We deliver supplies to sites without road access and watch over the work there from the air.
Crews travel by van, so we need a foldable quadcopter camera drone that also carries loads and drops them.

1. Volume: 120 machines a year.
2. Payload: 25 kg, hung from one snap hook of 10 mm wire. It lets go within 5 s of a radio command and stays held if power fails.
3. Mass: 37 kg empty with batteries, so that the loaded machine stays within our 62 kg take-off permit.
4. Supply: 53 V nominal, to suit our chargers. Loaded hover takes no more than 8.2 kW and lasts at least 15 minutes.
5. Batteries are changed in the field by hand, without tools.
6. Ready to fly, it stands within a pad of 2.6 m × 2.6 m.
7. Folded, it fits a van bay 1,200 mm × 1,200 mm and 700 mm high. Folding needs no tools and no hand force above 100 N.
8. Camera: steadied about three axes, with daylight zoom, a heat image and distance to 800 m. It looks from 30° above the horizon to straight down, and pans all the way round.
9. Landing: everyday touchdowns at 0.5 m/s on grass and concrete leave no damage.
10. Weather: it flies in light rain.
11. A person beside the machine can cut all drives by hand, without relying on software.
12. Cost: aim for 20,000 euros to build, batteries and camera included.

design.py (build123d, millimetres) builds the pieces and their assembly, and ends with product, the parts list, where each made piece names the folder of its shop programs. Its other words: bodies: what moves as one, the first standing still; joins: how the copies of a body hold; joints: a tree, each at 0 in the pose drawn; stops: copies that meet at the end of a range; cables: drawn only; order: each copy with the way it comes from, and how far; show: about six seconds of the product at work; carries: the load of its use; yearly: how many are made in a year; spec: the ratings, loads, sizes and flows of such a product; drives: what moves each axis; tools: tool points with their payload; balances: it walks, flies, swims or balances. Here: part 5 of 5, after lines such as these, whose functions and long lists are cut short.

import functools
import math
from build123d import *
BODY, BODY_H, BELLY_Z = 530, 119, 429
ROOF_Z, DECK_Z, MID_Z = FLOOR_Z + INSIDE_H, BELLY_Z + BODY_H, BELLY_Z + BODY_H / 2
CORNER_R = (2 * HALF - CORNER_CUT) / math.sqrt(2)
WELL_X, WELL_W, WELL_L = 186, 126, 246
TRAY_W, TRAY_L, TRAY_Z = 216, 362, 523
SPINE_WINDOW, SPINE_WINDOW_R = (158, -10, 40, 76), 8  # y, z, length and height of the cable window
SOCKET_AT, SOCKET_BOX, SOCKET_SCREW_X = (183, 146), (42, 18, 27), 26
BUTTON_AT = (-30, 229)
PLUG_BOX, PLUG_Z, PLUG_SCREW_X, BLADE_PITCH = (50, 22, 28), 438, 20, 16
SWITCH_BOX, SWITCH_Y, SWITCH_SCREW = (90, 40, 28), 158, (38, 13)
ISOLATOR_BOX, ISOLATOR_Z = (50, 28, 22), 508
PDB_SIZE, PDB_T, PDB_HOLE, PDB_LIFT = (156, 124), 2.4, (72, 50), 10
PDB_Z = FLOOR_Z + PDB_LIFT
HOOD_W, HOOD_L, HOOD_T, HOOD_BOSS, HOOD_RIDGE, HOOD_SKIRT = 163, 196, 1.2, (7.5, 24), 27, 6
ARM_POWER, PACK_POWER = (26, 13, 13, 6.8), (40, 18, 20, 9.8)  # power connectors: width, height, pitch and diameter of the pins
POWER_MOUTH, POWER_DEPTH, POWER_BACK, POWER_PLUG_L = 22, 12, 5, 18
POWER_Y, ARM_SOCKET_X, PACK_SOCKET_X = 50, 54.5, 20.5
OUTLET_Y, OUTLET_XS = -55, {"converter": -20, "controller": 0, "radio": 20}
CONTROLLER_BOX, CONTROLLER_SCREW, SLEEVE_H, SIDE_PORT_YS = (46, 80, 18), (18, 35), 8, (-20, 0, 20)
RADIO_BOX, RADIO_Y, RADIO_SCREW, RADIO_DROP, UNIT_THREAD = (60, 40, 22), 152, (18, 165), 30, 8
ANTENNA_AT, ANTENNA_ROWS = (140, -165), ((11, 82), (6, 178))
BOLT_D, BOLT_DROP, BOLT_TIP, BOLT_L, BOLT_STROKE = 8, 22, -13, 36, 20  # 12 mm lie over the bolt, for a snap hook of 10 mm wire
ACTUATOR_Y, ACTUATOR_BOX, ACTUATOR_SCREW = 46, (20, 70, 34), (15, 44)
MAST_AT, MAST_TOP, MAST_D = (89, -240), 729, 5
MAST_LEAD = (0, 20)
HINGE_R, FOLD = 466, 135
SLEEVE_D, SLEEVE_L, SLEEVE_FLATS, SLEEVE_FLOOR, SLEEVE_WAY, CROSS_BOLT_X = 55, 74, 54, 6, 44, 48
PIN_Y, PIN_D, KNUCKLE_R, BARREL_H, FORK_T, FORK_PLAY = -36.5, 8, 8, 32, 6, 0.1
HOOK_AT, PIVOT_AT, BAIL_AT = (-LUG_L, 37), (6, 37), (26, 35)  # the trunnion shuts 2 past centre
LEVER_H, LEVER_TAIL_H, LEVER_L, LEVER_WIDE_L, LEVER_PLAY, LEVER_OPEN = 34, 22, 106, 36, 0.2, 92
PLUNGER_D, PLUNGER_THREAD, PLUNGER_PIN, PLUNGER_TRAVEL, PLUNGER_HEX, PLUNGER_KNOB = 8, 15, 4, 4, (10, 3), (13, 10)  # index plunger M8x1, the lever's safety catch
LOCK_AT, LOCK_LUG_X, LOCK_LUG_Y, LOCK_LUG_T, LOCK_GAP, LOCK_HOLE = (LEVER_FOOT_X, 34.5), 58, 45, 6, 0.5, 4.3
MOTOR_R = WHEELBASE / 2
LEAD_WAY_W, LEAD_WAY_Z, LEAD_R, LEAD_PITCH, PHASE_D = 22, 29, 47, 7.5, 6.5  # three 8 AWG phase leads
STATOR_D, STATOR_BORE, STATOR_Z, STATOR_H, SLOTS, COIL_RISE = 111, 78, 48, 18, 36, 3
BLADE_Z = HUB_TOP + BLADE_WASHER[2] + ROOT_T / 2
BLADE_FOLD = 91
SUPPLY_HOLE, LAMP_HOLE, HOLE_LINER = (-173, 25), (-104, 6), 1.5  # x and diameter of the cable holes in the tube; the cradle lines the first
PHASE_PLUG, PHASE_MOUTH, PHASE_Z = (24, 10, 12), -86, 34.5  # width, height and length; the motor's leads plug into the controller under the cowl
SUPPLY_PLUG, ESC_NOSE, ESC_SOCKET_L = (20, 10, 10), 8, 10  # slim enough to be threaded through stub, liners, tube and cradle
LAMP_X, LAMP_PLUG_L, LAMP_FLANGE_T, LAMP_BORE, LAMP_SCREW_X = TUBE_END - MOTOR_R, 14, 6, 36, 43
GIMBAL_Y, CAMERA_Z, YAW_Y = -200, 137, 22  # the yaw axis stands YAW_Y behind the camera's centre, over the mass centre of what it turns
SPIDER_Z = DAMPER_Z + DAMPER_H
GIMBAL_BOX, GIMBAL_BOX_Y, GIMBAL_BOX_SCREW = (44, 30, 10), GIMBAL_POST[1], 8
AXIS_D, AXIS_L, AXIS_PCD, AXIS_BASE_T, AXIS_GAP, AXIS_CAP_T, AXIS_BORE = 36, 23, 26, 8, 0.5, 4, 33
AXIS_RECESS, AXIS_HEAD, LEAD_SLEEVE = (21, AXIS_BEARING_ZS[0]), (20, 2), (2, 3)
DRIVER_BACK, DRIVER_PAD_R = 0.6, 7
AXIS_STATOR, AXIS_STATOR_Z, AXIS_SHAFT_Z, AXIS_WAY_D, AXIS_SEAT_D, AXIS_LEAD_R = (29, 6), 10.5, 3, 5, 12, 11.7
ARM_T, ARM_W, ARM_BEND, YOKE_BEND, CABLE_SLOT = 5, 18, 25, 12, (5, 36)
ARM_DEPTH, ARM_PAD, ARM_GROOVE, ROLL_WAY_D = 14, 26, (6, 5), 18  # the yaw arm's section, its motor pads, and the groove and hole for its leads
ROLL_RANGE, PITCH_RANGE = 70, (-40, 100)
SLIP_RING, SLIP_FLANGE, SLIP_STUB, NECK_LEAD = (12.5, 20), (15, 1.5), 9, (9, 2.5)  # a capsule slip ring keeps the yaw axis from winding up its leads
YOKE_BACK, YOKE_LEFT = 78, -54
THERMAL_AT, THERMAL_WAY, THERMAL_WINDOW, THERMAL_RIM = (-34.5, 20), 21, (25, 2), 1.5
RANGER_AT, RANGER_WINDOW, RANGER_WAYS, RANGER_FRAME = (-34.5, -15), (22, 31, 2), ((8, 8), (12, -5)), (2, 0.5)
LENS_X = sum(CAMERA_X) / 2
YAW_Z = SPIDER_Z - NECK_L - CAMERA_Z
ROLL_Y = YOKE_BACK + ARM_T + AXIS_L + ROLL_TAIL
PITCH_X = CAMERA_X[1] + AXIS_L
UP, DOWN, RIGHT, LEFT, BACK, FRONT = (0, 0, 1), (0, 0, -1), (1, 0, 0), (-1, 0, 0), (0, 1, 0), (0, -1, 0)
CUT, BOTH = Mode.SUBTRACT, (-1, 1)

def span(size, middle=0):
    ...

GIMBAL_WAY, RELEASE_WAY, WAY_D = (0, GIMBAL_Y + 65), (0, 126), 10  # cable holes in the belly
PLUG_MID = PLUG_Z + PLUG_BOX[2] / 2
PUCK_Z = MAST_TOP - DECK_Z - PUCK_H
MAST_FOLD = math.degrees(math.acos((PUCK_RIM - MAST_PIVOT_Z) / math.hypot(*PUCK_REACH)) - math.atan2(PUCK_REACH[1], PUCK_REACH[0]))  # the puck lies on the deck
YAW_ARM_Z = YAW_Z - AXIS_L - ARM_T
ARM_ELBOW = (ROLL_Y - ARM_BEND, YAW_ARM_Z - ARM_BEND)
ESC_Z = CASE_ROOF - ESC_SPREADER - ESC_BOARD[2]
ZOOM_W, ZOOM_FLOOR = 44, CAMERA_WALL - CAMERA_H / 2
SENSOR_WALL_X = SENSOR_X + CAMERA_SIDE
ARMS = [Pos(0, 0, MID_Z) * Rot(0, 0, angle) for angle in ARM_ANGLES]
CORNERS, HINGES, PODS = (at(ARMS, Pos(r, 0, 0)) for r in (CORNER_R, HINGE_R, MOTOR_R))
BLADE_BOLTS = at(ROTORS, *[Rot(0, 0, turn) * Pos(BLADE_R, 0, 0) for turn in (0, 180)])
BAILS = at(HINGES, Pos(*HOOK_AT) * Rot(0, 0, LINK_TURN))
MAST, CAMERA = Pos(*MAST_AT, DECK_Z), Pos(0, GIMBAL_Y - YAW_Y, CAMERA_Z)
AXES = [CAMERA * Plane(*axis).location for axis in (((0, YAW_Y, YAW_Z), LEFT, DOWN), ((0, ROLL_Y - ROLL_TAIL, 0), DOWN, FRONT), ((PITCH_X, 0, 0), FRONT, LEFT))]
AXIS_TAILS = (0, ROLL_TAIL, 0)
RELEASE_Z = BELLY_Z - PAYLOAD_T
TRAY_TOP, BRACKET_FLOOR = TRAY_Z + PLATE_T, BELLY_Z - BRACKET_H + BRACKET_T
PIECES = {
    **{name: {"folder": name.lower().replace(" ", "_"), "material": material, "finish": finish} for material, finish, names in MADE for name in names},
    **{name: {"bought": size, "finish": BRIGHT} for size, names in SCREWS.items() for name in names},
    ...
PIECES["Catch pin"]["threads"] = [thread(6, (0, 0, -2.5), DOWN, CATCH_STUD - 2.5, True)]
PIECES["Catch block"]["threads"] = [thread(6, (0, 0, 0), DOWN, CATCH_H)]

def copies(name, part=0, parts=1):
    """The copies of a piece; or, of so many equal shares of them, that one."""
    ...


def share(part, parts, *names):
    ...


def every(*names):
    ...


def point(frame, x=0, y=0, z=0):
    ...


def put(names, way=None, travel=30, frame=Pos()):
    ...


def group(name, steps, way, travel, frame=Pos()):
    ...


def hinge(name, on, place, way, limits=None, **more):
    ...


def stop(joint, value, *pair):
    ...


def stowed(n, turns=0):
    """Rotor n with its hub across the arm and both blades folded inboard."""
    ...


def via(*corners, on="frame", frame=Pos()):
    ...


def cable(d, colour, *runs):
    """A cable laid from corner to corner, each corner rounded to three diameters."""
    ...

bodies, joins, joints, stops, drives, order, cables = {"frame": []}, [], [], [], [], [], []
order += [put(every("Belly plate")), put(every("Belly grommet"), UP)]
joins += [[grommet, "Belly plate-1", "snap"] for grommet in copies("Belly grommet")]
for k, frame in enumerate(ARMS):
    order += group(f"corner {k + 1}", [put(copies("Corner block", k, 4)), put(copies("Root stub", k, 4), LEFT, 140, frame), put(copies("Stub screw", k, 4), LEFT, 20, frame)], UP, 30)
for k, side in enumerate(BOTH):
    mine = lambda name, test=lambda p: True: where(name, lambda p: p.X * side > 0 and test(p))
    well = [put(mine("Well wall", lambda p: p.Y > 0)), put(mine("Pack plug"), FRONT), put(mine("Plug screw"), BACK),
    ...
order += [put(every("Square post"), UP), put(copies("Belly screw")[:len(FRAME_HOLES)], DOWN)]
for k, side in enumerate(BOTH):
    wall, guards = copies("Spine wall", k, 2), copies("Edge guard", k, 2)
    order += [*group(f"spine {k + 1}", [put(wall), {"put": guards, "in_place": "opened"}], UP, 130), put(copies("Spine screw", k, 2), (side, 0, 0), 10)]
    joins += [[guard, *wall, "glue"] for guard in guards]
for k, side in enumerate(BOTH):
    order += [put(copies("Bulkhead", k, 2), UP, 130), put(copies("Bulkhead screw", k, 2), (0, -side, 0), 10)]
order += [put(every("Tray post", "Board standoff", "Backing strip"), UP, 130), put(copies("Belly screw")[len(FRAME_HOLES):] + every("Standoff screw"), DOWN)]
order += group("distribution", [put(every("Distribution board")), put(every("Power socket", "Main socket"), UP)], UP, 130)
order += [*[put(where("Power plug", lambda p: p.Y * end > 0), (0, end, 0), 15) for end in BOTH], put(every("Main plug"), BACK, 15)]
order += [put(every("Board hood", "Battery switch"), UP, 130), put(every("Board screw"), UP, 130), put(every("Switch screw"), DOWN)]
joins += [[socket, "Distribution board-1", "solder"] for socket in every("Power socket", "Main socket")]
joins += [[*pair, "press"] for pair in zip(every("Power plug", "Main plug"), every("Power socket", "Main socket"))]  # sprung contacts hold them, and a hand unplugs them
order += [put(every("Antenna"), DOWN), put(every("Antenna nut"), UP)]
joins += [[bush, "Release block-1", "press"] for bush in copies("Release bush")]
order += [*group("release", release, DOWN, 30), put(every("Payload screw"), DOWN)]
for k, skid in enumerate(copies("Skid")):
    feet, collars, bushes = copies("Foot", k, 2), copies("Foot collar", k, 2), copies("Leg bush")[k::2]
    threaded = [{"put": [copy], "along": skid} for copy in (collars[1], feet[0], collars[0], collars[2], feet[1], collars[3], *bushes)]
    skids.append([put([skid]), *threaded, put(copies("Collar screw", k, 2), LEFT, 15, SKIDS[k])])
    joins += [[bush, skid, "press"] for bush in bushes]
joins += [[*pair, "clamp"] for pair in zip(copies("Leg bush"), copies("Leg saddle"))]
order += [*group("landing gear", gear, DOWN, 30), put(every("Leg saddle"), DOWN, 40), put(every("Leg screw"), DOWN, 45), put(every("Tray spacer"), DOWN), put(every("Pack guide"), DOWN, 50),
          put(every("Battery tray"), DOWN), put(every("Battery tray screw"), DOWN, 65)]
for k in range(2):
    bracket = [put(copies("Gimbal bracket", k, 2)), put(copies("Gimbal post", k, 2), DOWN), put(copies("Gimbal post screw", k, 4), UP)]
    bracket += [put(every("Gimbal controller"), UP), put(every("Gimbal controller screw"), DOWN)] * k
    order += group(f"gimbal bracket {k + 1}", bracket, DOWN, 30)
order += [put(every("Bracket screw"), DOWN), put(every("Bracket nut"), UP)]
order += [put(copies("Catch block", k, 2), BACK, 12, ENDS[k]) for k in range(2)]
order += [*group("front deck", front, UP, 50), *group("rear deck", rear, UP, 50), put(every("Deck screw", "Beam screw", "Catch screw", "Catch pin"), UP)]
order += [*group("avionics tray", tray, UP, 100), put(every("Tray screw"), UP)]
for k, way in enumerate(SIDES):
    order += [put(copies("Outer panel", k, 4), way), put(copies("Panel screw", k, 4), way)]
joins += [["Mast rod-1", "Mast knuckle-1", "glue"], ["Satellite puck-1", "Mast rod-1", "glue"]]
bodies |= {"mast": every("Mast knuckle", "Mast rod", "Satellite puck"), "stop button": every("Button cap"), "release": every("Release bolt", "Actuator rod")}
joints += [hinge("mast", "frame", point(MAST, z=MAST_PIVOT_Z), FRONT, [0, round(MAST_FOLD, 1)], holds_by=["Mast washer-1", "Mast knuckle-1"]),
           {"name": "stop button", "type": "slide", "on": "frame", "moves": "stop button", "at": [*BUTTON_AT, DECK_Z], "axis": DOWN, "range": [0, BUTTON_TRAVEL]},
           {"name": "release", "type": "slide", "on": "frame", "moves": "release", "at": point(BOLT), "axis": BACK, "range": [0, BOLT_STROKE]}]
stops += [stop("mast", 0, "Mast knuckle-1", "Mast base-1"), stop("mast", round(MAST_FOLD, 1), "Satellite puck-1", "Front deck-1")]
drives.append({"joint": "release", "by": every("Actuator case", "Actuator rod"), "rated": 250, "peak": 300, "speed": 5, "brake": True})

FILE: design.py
# ---------------------------------------------------------------- arms, pods and propellers
for k, (frame, pod) in enumerate(zip(HINGES, PODS)):
    n = k + 1
    arm, lever, lock, bail, rotor = (f"{name} {n}" for name in ("arm", "lever", "lock", "bail", "rotor"))
    mine = lambda *names: share(k, 4, *names)
    step = lambda names, way, travel=30: put(mine(names) if isinstance(names, str) else names, way, travel, frame)
    root_half, arm_half, tube, mount, base, shaft, bell, ring, hub = mine("Hinge root half", "Hinge arm half", "Arm tube", "Pod mount", "Motor base", "Motor shaft", "Motor bell", "Rotor ring", "Hub")
    bushes, ear_screws, bolts, nuts, liners, outers, inners, washers = map(
        mine, ("Hinge bush", "Ear screw", "Cross bolt", "Cross nut", "Lead liner", "Motor bearing outer", "Motor bearing inner", "Blade washer"))
    blades = copies("Blade CCW" if k % 2 else "Blade CW", k // 2, 2)
    bodies[arm] = ear_screws[2:] + bolts[1:] + nuts[1:] + liners[1:] + outers + mine(
        "Hinge arm half", "Hinge pin", "Hinge clip", "Stop pin", "Arm tube", "Pod mount", "Pinch screw", "Motor base", "Motor screw", "Stator", "Outer spacer", "Controller case",
        "Speed controller", "Speed controller screw", "Cradle", "Controller saddle", "Saddle screw", "Lamp base", "Lamp board", "Lamp lens", "Lamp board screw", "Lens screw", "Lamp screw",
        "Supply plug", "Phase plug", "Cowl", "Cowl insert", "Cowl screw")
    bodies[lever], bodies[lock] = mine("Latch lever", "Lever pin", "Plunger body"), mine("Plunger pin")
    bodies[bail] = mine("Hook bar", "Trunnion", "Draw rod", "Setting nut", "Latch spring", "Draw nut")
    bodies[rotor] = inners + washers + mine("Inner spacer", "Motor shaft", "Motor bell", "Rotor ring", "Magnet set", "End washer", "End screw", "Hub", "Hub screw", "Hub strap",
                                            "Blade bolt", "Blade sleeve", "Blade shim", "Disc spring")
    joins += [[bush, root_half, "press"] for bush in bushes]
    joins += [[outer, base, "glue"] for outer in outers] + [[inner, shaft, "press"] for inner in inners]
    joins += [[*mine("Stop pin"), arm_half, "press"], [*mine("Lever pin", "Latch lever"), "press"], [*mine("Root stub"), root_half, "clamp"], [tube, arm_half, "clamp"], [tube, mount, "clamp"],
              [*mine("Stator"), base, "glue"], [*mine("Magnet set"), ring, "glue"], [ring, bell, "glue"]]
    joins += [[insert, *mine("Cradle"), "press"] for insert in mine("Cowl insert")]
    joins += [[plug, *mine("Speed controller"), "press"] for plug in mine("Supply plug", "Phase plug")]  # sprung contacts hold them, and a hand unplugs them
    unlatched = {lock: PLUNGER_TRAVEL, lever: LEVER_OPEN, bail: -LEVER_OPEN, **stowed(n)}
    joints += [hinge(arm, "frame", point(frame, 0, PIN_Y), DOWN, [0, FOLD], after=unlatched, holds_by=[*mine("Hook bar"), root_half]),
               hinge(lever, arm, point(frame, *PIVOT_AT), UP, [0, LEVER_OPEN], after={lock: PLUNGER_TRAVEL, bail: -LEVER_OPEN}),
               {"name": lock, "type": "slide", "on": lever, "moves": lock, "at": point(frame, *LOCK_AT), "axis": DOWN, "range": [0, PLUNGER_TRAVEL]},  # its own spring pushes it home
               hinge(bail, lever, point(frame, *BAIL_AT), UP, slack=True),  # it swings freely once the lever is open
               hinge(rotor, arm, point(pod, z=STATOR_Z), UP if k % 2 else DOWN)]
    stops += [stop(arm, 0, arm_half, root_half), stop(arm, FOLD, *mine("Stop pin"), root_half), *[stop(lever, end, *mine("Latch lever"), arm_half) for end in (0, LEVER_OPEN)]]
    drives.append({"joint": rotor, "by": mine("Stator", "Magnet set"), "rated": 9, "peak": 15, "speed": 2710 * 6})  # the speed controller limits the peak
    moulded = []
    for j, (copy, eye) in enumerate(zip(blades, mine("Blade eye"))):
        name = f"blade {n}{'ab'[j]}"
        bodies[name] = [copy, eye]
        joins.append([copy, eye, "overmould"])
        moulded += group(name, [put([eye]), step([copy], UP)], UP, 30)
        joints.append(hinge(name, rotor, point(BLADE_BOLTS[2 * k + j], z=BLADE_Z), UP, [-BLADE_FOLD, BLADE_FOLD], holds_by=[washers[2 * j + 1], copy]))
        stops += [stop(name, side * BLADE_FOLD, copy, hub) for side in BOTH]
    spinning = [put([bell]), step([shaft], DOWN, 60), step([hub], UP), step("Hub screw", UP),
                *group(f"magnet ring {n}", [put([ring]), step("Magnet set", UP)], DOWN, 50)]
    motor = [put([base]), step([outers[1], inners[1]], DOWN, 40), step(mine("Outer spacer", "Inner spacer"), DOWN), step([outers[0], inners[0]], DOWN), step("Stator", UP),
             *group(rotor, spinning, UP, 50), step("End washer", DOWN), step("End screw", DOWN), step([mount], DOWN), step("Motor screw", DOWN, 80)]
    controller = [put(mine("Controller case")), step("Speed controller", DOWN), step("Speed controller screw", DOWN), step("Supply plug", DOWN)]
    lamp = [put(mine("Lamp base")), *[step(name, RIGHT) for name in ("Lamp board", "Lamp board screw", "Lamp lens", "Lens screw")]]
    draw = [put(mine(name), LEFT, 30, BAILS[k]) for name in ("Draw rod", "Setting nut", "Hook bar", "Latch spring", "Draw nut")]
    knuckle = [put([root_half]), step(bushes[:1], DOWN), step(bushes[1:], UP), *group(f"fork {n}", [put([arm_half]), step("Stop pin", UP, 50)], RIGHT, 30, frame),
               step("Hinge pin", UP, 55), step("Hinge clip", LEFT, 15), step("Latch lever", BACK), step("Lever pin", UP, 45),
               step("Trunnion", UP, 55), *draw, step(mine("Plunger body", "Plunger pin"), DOWN)]
    outboard = [put([tube]), step(liners[1:], LEFT, 60), *group(f"cradle {n}", [put(mine("Cradle")), step("Cowl insert", UP)], UP, 30), *group(f"controller {n}", controller, UP, 30),
                step("Controller saddle", DOWN, 60), step("Saddle screw", UP),
                {"group": f"pod {n}", "steps": motor}, step([f"@pod {n}", *mine("Phase plug")], RIGHT, 130),  # the motor's plug runs along the trough into its socket as the pod slides home
                step("Pinch screw", FRONT), step("Cowl", UP), step("Cowl screw", UP), *group(f"lamp {n}", lamp, RIGHT, 30, frame),
                step(mine("Lamp screw")[:1], FRONT), step(mine("Lamp screw")[1:], BACK)]
    order += [step(liners[:1], RIGHT, 60), *group(f"hinge {n}", knuckle, RIGHT, 80, frame), *group(arm, outboard, RIGHT, 80, frame), step(bolts, UP, 70), step(nuts, DOWN), step(ear_screws, UP),
              step(washers[::2], UP), *moulded, step(washers[1::2], UP), step("Hub strap", UP), step("Blade shim", UP),
              step(mine("Disc spring")[::2], UP), step(mine("Disc spring")[1::2], UP), step("Blade sleeve", UP), step("Blade bolt", UP, 40)]

# ---------------------------------------------------------------- gimbal
# Roll and pitch end at pins; yaw runs through a slip ring and the controller ends its range
GIMBAL_JOINTS = (("yaw", "frame", UP, [-300, 300]), ("roll", "yaw", BACK, [-ROLL_RANGE, ROLL_RANGE]), ("pitch", "roll", RIGHT, list(PITCH_RANGE)))
stops += [stop("roll", side * ROLL_RANGE, "Yoke-1", "Roll stop pin-1") for side in BOTH] + [stop("pitch", end, "Sensor shell-1", "Pitch stop pin-1") for end in PITCH_RANGE]
bodies |= {"yaw": every("Yaw arm", "Roll stop pin", "Slip ring rotor"), "roll": every("Yoke", "Pivot pin", "Pitch stop pin", "Pivot bearing inner"),
           "pitch": every("Camera shell", "Sensor shell", "Zoom block", "Thermal core", "Rangefinder", "Video board", "Lens bezel", "Zoom window", "Bezel screw", "Thermal window",
                          "Ranger window", "Shell screw", "Sensor screw", "Zoom screw", "Top screw", "Pivot bearing outer", "Camera bush")}
axis_steps = []
bases, shafts, base_screws = ([copies(f"Axis {name}", 0, 2), copies(f"Roll {name}"), copies(f"Axis {name}", 1, 2)] for name in ("base", "shaft", "base screw"))
for k, (frame, (name, parent, way, limits)) in enumerate(zip(AXES, GIMBAL_JOINTS)):
    mine = lambda *names: share(k, 3, *names)
    base, shaft, bell, stator, magnet, encoder, driver = bases[k] + shafts[k] + mine("Axis bell", "Axis stator", "Axis magnet", "Encoder ring", "Axis driver")
    outers, inners = mine("Axis bearing outer"), mine("Axis bearing inner")
    bodies[parent] += [base, stator, driver, *outers, *base_screws[k], *mine("Lead sleeve")]
    bodies[name] += [bell, shaft, magnet, encoder, *inners, *mine("Axis bell screw", "Snap ring")]
    joins += [[copy, shaft, "glue"] for copy in (*inners, bell, encoder)] + [[*mine("Snap ring"), shaft, "snap"]]
    joins += [[copy, base, "glue"] for copy in (*outers, stator, driver, *mine("Lead sleeve"))] + [[magnet, bell, "glue"]]
    joints.append(hinge(name, parent, point(frame, z=AXIS_L / 2), way, limits))
    drives.append({"joint": name, "by": [stator, magnet], "rated": 0.06, "peak": 0.15, "speed": 200})
    axis_steps.append([put([base]), *[put(pair, way, 20, frame) for *pair, way in zip(outers, inners, (DOWN, UP))], put(mine("Lead sleeve"), UP, 20, frame), put([stator], UP, 20, frame),
                       *group(f"{name} bell", [put([bell]), put([shaft], UP, 50, frame), put([magnet], DOWN, 50, frame)], UP, 50, frame),
                       {"put": mine("Snap ring"), "in_place": "opened"}, put([encoder], DOWN, 15, frame), put([driver], DOWN, 15, frame)])

joins += [["Roll stop pin-1", "Yaw arm-1", "press"], ["Pitch stop pin-1", "Yoke-1", "press"], ["Slip ring-1", "Gimbal neck-1", "glue"], ["Slip ring rotor-1", "Axis shaft-1", "glue"],
          ["Pivot pin-1", "Yoke-1", "glue"], ["Pivot pin-1", "Pivot bearing inner-1", "glue"], ["Pivot bearing outer-1", "Sensor shell-1", "glue"],
          ["Thermal window-1", "Sensor shell-1", "glue"], ["Ranger window-1", "Sensor shell-1", "glue"], ["Zoom window-1", "Lens bezel-1", "glue"], ["Camera bush-1", "Camera shell-1", "glue"]]
bell_screws = [copies("Axis bell screw", k, 3) for k in range(3)]
hanger = [put(every("Gimbal neck")), *group("yaw motor", axis_steps[0], DOWN, 20), put(base_screws[0], UP, 50), put(every("Slip ring", "Slip ring rotor"), UP, 55),
          put(every("Spider plate"), UP), put(every("Neck screw"), UP),
          put(every("Damper"), DOWN), put(copies("Damper screw", 0, 2), UP), put(every("Damper plate"), DOWN, 60), put(copies("Damper screw", 1, 2), DOWN),
          *group("yaw arm", [put(every("Yaw arm")), put(every("Roll stop pin"), FRONT)], DOWN, 30), put(bell_screws[0], DOWN)]
sensors = [put(every("Sensor shell")), put(every("Pivot bearing outer", "Pivot bearing inner"), LEFT), put(every("Thermal window", "Ranger window"), FRONT),
           put(every("Thermal core", "Rangefinder", "Video board"), RIGHT, 40), put(every("Sensor screw"), LEFT)]
camera = [put(every("Camera shell")), put(every("Camera bush"), RIGHT),
          *group("pitch motor", axis_steps[2], RIGHT, 20), put(bell_screws[2], LEFT, 70), put(every("Zoom block"), LEFT, 70), put(every("Zoom screw"), DOWN),
          *group("bezel", [put(every("Lens bezel")), put(every("Zoom window"), BACK)], FRONT, 20), put(every("Bezel screw"), FRONT),
          *group("sensors", sensors, LEFT, 20), put(every("Shell screw"), LEFT, 45), put(every("Top screw"), UP)]
head = [put(every("Yoke")), *group("roll motor", axis_steps[1], BACK, 20), put(bell_screws[1], FRONT), *group("camera", camera, FRONT, 100),
        put(base_screws[2], RIGHT), put(every("Pitch stop pin"), LEFT), put(every("Pivot pin"), LEFT)]
order += [*group("gimbal hanger", hanger, DOWN, 60), put(copies("Gimbal post screw", 1, 2), DOWN), *group("gimbal head", head, FRONT, 150), put(base_screws[1], BACK),
          put(every("Battery pack"), UP, 180), {"put": every("Pack strap"), "in_place": "threaded"}]
joins += [[strap, pack, "tie"] for k, pack in enumerate(copies("Battery pack")) for strap in copies("Pack strap", k, 2)]  # closed by hook and loop

# ---------------------------------------------------------------- cables
# Rails: 53 V (42-61 V) from two packs, on 6 AWG leads through the battery switch to the distribution board. Loaded hover takes 155 A, and 195 A at 42 V;
#   full thrust takes 371 A for seconds, and 468 A at 42 V: 234 A a pack and 117 A an arm. On one pack the flight controller allows 300 A and lands within two minutes.
#   The switch closes an input only on a pack that reports itself and lies within 1 V of the other, so an empty well is dead. Closed, it conducts both ways:
#   the rotors' braking current, held to 30 A each, charges the packs. A controller that sees 64 V stops braking and lets its rotor coast; a fused suppressor takes the spikes.
#   12 V 1 A and 5 V 1 A from the board's two step-down regulators, behind a fuse; 12 V 8 A from the payload converter, on a fused 53 V outlet with a larger plug of its own.
# Stop button: one pole opens the switch's enable loop, which cuts all drives without software; the other tells the flight controller. Arming is by radio.
# Rotor motors: each plugs into its 100 A (150 A peak) speed controller by three 8 AWG phase leads. A 10 AWG pair from the board, with a plug at each end, carries 39-49 A
#   and the 140 A to which the controller limits its input; CAN lead from the flight controller. The harness is plugged in at the board, and the arm is threaded over its slim end.
#   A rotor lifts 16.8 kg at 2,090 rpm and 8.7 N m, and 28 kg at 2,710 rpm and 15 N m. All four arms have one harness, in a braided sleeve from the root stub to its coil.
# Packs: cell voltages and temperature by CAN to the flight controller. Each charge socket reaches its pack through an isolator with a 40 A fuse, which keeps
#   plus, minus and CAN open until a charger's pilot closes it; so the open sockets are dead, in flight and on the ground.
# Flight controller: 5 V and the bus voltage from the board; a second 5 V and both pack currents from the switch. Satellite puck, radio and release signal: its ports.
# Lamps: 12 V 0.1 A from each speed controller. Radio: 12 V from the board, coax to the whip.
# Release actuator and gimbal controller: 12 V from the converter. Gimbal motors: each on the driver and encoder in its base, fed from the gimbal controller
#   through the slip ring and the hollow shafts, beside the camera's power and video lead. Nothing has a brake; the release's screw locks itself.
POLES_OF = ((1, "red"), (-1, "black"))
PLUG_END, PDB_TOP = POWER_Y + POWER_MOUTH + POWER_PLUG_L, PDB_Z + PDB_T
ARM_Z, MAIN_Z, HOODED_Z = PDB_TOP + ARM_POWER[1] / 2, PDB_TOP + PACK_POWER[1] / 2, PDB_TOP + PACK_POWER[1] + 2.5
PORT_X, PORT_Y, PORT_Z = CONTROLLER_BOX[0] / 2 + 1.5, CONTROLLER_BOX[1] / 2 + 1.5, TRAY_Z - SLEEVE_H - CONTROLLER_BOX[2] / 2
UNIT_Y, UNIT_Z, UNIT_FOOT, LOW_Z = RADIO_Y - RADIO_BOX[1] / 2, TRAY_Z - RADIO_DROP - 9, TRAY_Z - RADIO_DROP - RADIO_BOX[2], MID_Z - 12
WINDOW_X, WINDOW_Y, SUPPLY_X, BUNDLE_R = TRAY_W / 2 + 1, SPINE_WINDOW[0], SUPPLY_HOLE[0], 270
SUPPLY_END, PHASE_END = ESC_Z - ESC_SOCKET_L - SUPPLY_PLUG[2], PHASE_MOUTH + PHASE_PLUG[2]
(ISOLATOR_FOOT, ISOLATOR_TOP), (SWITCH_FRONT, SWITCH_BACK) = span(ISOLATOR_BOX[2], ISOLATOR_Z), span(SWITCH_BOX[1], SWITCH_Y)
for side in BOTH:  # packs, plugs and sockets lie the same way round on both sides, and so do their poles
    for pole, colour in POLES_OF:
        well_x, board_x, y = side * WELL_X + pole * BLADE_PITCH / 2, side * PACK_SOCKET_X - pole * PACK_POWER[2] / 2, WINDOW_Y - 5 + 4.5 * side * pole
        top_x, top_z = side * SOCKET_AT[0] + pole * 10, PLUG_MID + 8
        cables += [cable(8, colour, via((well_x, WELL_L / 2, MAIN_Z), (well_x, y, MAIN_Z), (side * SWITCH_BOX[0] / 2, y, MAIN_Z))),
                   cable(8, colour, via((board_x, SWITCH_FRONT, MAIN_Z), (board_x, PLUG_END, MAIN_Z)))]
        cables += [cable(4, colour, via((top_x, SOCKET_AT[1], DECK_Z + 3), (top_x, SOCKET_AT[1], ISOLATOR_TOP))),
                   cable(4, colour, via((well_x, SOCKET_AT[1], ISOLATOR_FOOT), (well_x, SOCKET_AT[1], top_z), (well_x, WELL_L / 2, top_z)))]
    beside = lambda *corners: via(*[(side * x, y, z) for x, y, z in corners])
    cables += [cable(3, "grey", beside((SOCKET_AT[0], SOCKET_AT[1], DECK_Z + 3), (SOCKET_AT[0], SOCKET_AT[1], ISOLATOR_TOP))),
               cable(3, "grey", beside((WELL_X + 2, SOCKET_AT[1], ISOLATOR_FOOT), (WELL_X + 2, SOCKET_AT[1], top_z), (WELL_X + 2, WELL_L / 2, top_z))),
               cable(3, "grey", beside((WELL_X - 2, WELL_L / 2, top_z), (WELL_X - 2, WINDOW_Y + 8, top_z), (WINDOW_X, WINDOW_Y + 6, top_z + 2), (70, 145, top_z + 8),
                                       (48, 80, LOW_Z + 12), (48, SIDE_PORT_YS[1], PORT_Z), (PORT_X, SIDE_PORT_YS[1], PORT_Z)))]

LANE_R, COIL_R, COIL_START, COIL_END, COIL_TURNS, COIL_STEPS = 15, 19, HINGE_R + 70, MOTOR_R + SUPPLY_X - 40, 2.25, 24
for k, (frame, pod) in enumerate(zip(ARMS, PODS)):
    arm, (sx, sy) = f"arm {k + 1}", (math.copysign(1, v) for v in point(pod)[:2])

    def outward(pole, x, top):
        """Through the stub, across the hinge on the pin's side of the cross bolts, and up to the speed controller.
        A coil in the tube holds over 100 mm; the fold draws 58 out of it, and it takes them back."""
        lane, coil = math.radians(180 - 30 * pole), []
        for share in (j / COIL_STEPS for j in range(COIL_STEPS + 1)):
            angle, r = lane + 2 * math.pi * COIL_TURNS * share ** 2 * (3 - 2 * share), LANE_R + (COIL_R - LANE_R) * math.sin(math.pi * share)
            coil.append((COIL_START + share * (COIL_END - COIL_START), r * math.cos(angle), r * math.sin(angle)))
        (_, y, z), rise_y, entry = coil[0], -4.5 * pole, (5.5 * pole, -4 if pole else 4)
        return [*via((BUNDLE_R, *entry), (CORNER_R, *entry), (HINGE_R - SLEEVE_L, y, z), (HINGE_R - SLEEVE_FLOOR, y, z), frame=frame),
                *via((HINGE_R + SLEEVE_FLOOR, y, z), *coil, on=arm, frame=frame), *via((x, rise_y, coil[-1][2]), (x, rise_y, top), on=arm, frame=pod)]

    for pole, colour in POLES_OF:
        x, off = sx * ARM_SOCKET_X - sy * pole * ARM_POWER[2] / 2, 5.5 * sx * sy * pole
        cables.append(cable(5.5, colour, via((x, sy * PLUG_END, ARM_Z), (x, sy * (118 + off), ARM_Z), (sx * WINDOW_X, sy * (WINDOW_Y + off), LOW_Z)), outward(pole, SUPPLY_X, SUPPLY_END)))
    cables.append(cable(3, "grey", via((sx * 15, sy * PORT_Y, PORT_Z), (sx * 15, sy * 85, PORT_Z), (sx * WINDOW_X, sy * WINDOW_Y, MID_Z + 4)), outward(0, SUPPLY_X - 8, ESC_Z)))
    for y in (-LEAD_PITCH, 0, LEAD_PITCH):
        cables.append(cable(PHASE_D, "black", via((PHASE_END, y, PHASE_Z), (-LEAD_R - 9, y, PHASE_Z), (-LEAD_R, y, STATOR_Z - COIL_RISE), on=arm, frame=pod)))
    cables.append(cable(2.5, "grey", via((LAMP_HOLE[0], 0, ESC_Z), (LAMP_HOLE[0], 0, 0), (LAMP_X + LAMP_FLANGE_T, 0, 0), on=arm, frame=pod)))

CONVERTER_X, CONTROLLER_X, RADIO_X = OUTLET_XS.values()
GIMBAL_BOX_Z, GIMBAL_BOX_BACK = BRACKET_FLOOR + GIMBAL_BOX[2] / 2, GIMBAL_Y + GIMBAL_BOX_Y + GIMBAL_BOX[1] / 2
ACTUATOR_BACK, ACTUATOR_Z, MAST_LEAD_Y, EAVES_Y = ACTUATOR_Y + ACTUATOR_BOX[1], RELEASE_Z - BOLT_DROP, MAST_AT[1] + MAST_LEAD[1], HOOD_L / 2 + 6
from_outlet = lambda x, y: via((x, OUTLET_Y, PDB_TOP), (x, OUTLET_Y, HOODED_Z), (x, y, HOODED_Z))
to_gimbal = lambda x: via((x, GIMBAL_WAY[1], MAIN_Z), (x, GIMBAL_WAY[1], GIMBAL_BOX_Z), (x, GIMBAL_BOX_BACK, GIMBAL_BOX_Z))
to_release = lambda x: via((x, RELEASE_WAY[1], MAIN_Z), (x, RELEASE_WAY[1], ACTUATOR_Z), (x, ACTUATOR_BACK, ACTUATOR_Z))
cables += [
    cable(3, "grey", from_outlet(CONTROLLER_X, -EAVES_Y - 6), via((CONTROLLER_X, -EAVES_Y - 6, UNIT_Z), (0, -30, UNIT_Z), (0, -30, PORT_Z - CONTROLLER_BOX[2] / 2))),
    cable(3, "grey", via((38, SWITCH_FRONT, MAIN_Z), (38, EAVES_Y + 8, MAIN_Z), (38, EAVES_Y + 8, LOW_Z + 12), (38, SIDE_PORT_YS[2], PORT_Z), (PORT_X, SIDE_PORT_YS[2], PORT_Z))),
    cable(3, "black", from_outlet(RADIO_X, -EAVES_Y), via((RADIO_X, 10 - UNIT_Y, UNIT_Z), (RADIO_X, -UNIT_Y, UNIT_Z))),
    cable(4, "red", from_outlet(CONVERTER_X, EAVES_Y), via((-12, UNIT_Y - 10, UNIT_Z), (-12, UNIT_Y, UNIT_Z))),
    cable(3, "black", via((-24, UNIT_Y, UNIT_Z), (-24, 120, UNIT_Z), (-32, 90, LOW_Z), (-32, -EAVES_Y, LOW_Z)), to_gimbal(-2)),
    cable(3, "grey", via((2, GIMBAL_WAY[1], UNIT_FOOT)), to_gimbal(2)),
    cable(3, "black", via((-2, UNIT_Y + 2, UNIT_FOOT)), to_release(-2)),
    cable(2, "grey", via((5, PORT_Y, PORT_Z), (5, 80, PORT_Z), (2, RELEASE_WAY[1], LOW_Z)), to_release(2)),
    cable(3, "grey", via((-5, -PORT_Y, PORT_Z), (-5, -90, PORT_Z), (-5, 12 - UNIT_Y, UNIT_Z), (-5, -UNIT_Y, UNIT_Z))),
    cable(3, "grey", via((-5, PORT_Y, PORT_Z), (-5, 70, PORT_Z), (-40, 120, UNIT_Z + 4), *[(BUTTON_AT[0] - 4, BUTTON_AT[1], z) for z in (UNIT_Z, DECK_Z - 33)])),
    cable(3, "red", via((BUTTON_AT[0] + 4, SWITCH_BACK, MAIN_Z), *[(BUTTON_AT[0] + 4, BUTTON_AT[1], z) for z in (MAIN_Z, DECK_Z - 33)])),
    cable(2.5, "black", via((RADIO_BOX[0] / 2, -150, UNIT_Z), (70, -150, UNIT_Z), (WINDOW_X, -150, LOW_Z - 14), (*ANTENNA_AT, LOW_Z - 14), (*ANTENNA_AT, BELLY_Z + 11))),
    cable(2.5, "black", via((5, -PORT_Y, PORT_Z), (5, -70, PORT_Z), (50, -150, LOW_Z), (MAST_AT[0], MAST_LEAD_Y, LOW_Z), (MAST_AT[0], MAST_LEAD_Y, DECK_Z + 14)),
          via((0, 5.5, 55), (0, 5.5, PUCK_Z), on="mast", frame=MAST)),
]

LIE, LOOP, CROSS, BOX_FRONT, NECK_Z = 3, 10, 28, GIMBAL_Y + GIMBAL_BOX_Y - GIMBAL_BOX[1] / 2, CAMERA_Z + YAW_Z
GIMBAL_LEADS = ((1.2, "grey", -1.6), (1.2, "grey", 1.6), (2, "black", 0))  # roll driver, pitch driver and camera: diameter, colour, place across the arm
to_neck = lambda x: via((x, BOX_FRONT, GIMBAL_BOX_Z), (x, BOX_FRONT - 10, GIMBAL_BOX_Z), (x, GIMBAL_Y, SPIDER_Z + 8), (x, GIMBAL_Y, SPIDER_Z - 4))


def to_roll(x):
    """From the slip ring down the yaw shaft, up through the yaw arm's slot and round its groove."""
    (y, z), r = ARM_ELBOW, ARM_BEND + ARM_DEPTH - ARM_GROOVE[1] + 2
    elbow = [(x, y + r * math.sin(a), z + r * math.cos(a)) for a in (math.radians(15 * j) for j in range(7))]
    return via((x, YAW_Y, YAW_Z - SLIP_STUB), (x, YAW_Y, YAW_ARM_Z - 1), (x, YAW_Y + 18, YAW_ARM_Z - 1), (x, YAW_Y + 34, z + r), *elbow, on="yaw", frame=CAMERA)


BEHIND_Y = ARM_ELBOW[0] + ARM_BEND + ARM_DEPTH - ARM_GROOVE[1] + 2


def to_pitch(x, z):
    """On through the roll shaft, round the yoke and out through its slot."""
    back, right = YOKE_BACK - LIE, PITCH_X - LIE
    return [*to_roll(x), *via((x, BEHIND_Y, z), on="yaw", frame=CAMERA),
            *via((0, back, z), (right - 6, back, z), (right, back - 6, z), (right, CROSS, z), (PITCH_X + LOOP, CROSS, z), on="roll", frame=CAMERA)]


inside = lambda *corners: via(*corners, on="pitch", frame=CAMERA)
VIDEO_X, VIDEO_Y = SENSOR_WALL_X + 6, 14
cables += [
    *[cable(d, colour, to_neck(x), via((x, GIMBAL_Y, NECK_Z + SLIP_RING[1]))) for d, colour, x in GIMBAL_LEADS],
    cable(1.2, "grey", to_neck(4.3), via(*[(NECK_LEAD[0], GIMBAL_Y, NECK_Z + z) for z in (SLIP_RING[1] + 4, -DRIVER_BACK)])),
    cable(1.2, "grey", to_roll(-1.6), via((-1.6, BEHIND_Y, DRIVER_PAD_R), (-1.6, ROLL_Y - DRIVER_BACK, DRIVER_PAD_R), on="yaw", frame=CAMERA)),
    cable(1.2, "grey", to_pitch(1.6, 0.6), via((PITCH_X + LOOP, DRIVER_PAD_R, 0.6), (PITCH_X - DRIVER_BACK, DRIVER_PAD_R, 0.6), on="roll", frame=CAMERA)),
    cable(2, "black", to_pitch(0, -1), via((PITCH_X + LOOP, 0, -1), on="roll", frame=CAMERA), inside((LENS_X + ZOOM_W / 2, 0, 0))),
    *[cable(1.2, "black", via((AXIS_RECESS[0] / 2, 0, 1.2 - tail), (AXIS_LEAD_R, 0, AXIS_RECESS[1] - 1 - tail), (AXIS_LEAD_R, 0, AXIS_STATOR_Z - 0.8), on=parent, frame=frame))
      for frame, tail, (_, parent, _, _) in zip(AXES, AXIS_TAILS, GIMBAL_JOINTS)],
    cable(2, "grey", inside((LENS_X - ZOOM_W / 2, 30, 0), (VIDEO_X + 6, 30, 0))),
    cable(1.5, "grey", inside((VIDEO_X, -8, THERMAL_AT[1]), (VIDEO_X, VIDEO_Y, THERMAL_AT[1]))),
    cable(1.5, "grey", inside((VIDEO_X, -5, RANGER_AT[1]), (VIDEO_X, VIDEO_Y, RANGER_AT[1]))),
]

ROTOR_JOINTS = [f"rotor {n}" for n in range(1, 5)]
spin = lambda turns: {name: 360 * turns for name in ROTOR_JOINTS}
each_arm = lambda **values: {f"{name} {n}": value for name, value in values.items() for n in range(1, 5)}
product = {
    "name": "Folding heavy-lift quadcopter with camera gimbal", "yearly": 120, "pieces": PIECES, "bodies": bodies, "joins": joins, "joints": joints, "stops": stops,
    "drives": drives, "order": order, "cables": cables, "balances": True,
    "tools": [{"on": "Release bolt-1", "at": [0, 0, RELEASE_Z - BOLT_DROP], "payload_kg": 25}],
    "carries": [{"on": ["Release bolt-1"], "newtons": 245}],
    "show": [{"move": {**spin(2), "yaw": 70, "pitch": 30, "roll": 25}, "seconds": 1.1, "steady": True},
             {"move": {**spin(4), "yaw": -70, "pitch": 90, "roll": -25}, "seconds": 1.2, "steady": True},
             {"move": {**spin(6), "yaw": 0, "pitch": 0, "roll": 0, "release": BOLT_STROKE}, "seconds": 1.1, "steady": True},
             {"move": each_arm(lock=PLUNGER_TRAVEL), "seconds": 0.2},
             {"move": {**stowed(1, 6), **stowed(2, 6), **stowed(3, 6), **stowed(4, 6), **each_arm(lever=50, bail=-30)}, "seconds": 0.8},
             {"move": {**each_arm(lever=LEVER_OPEN, bail=-LEVER_OPEN, lock=0), "mast": round(MAST_FOLD, 1)}, "seconds": 0.6},
             {"move": each_arm(arm=FOLD), "seconds": 1.6}],
    "spec": {"grams": 37000, "volts": 53, "watts": 8200},
}
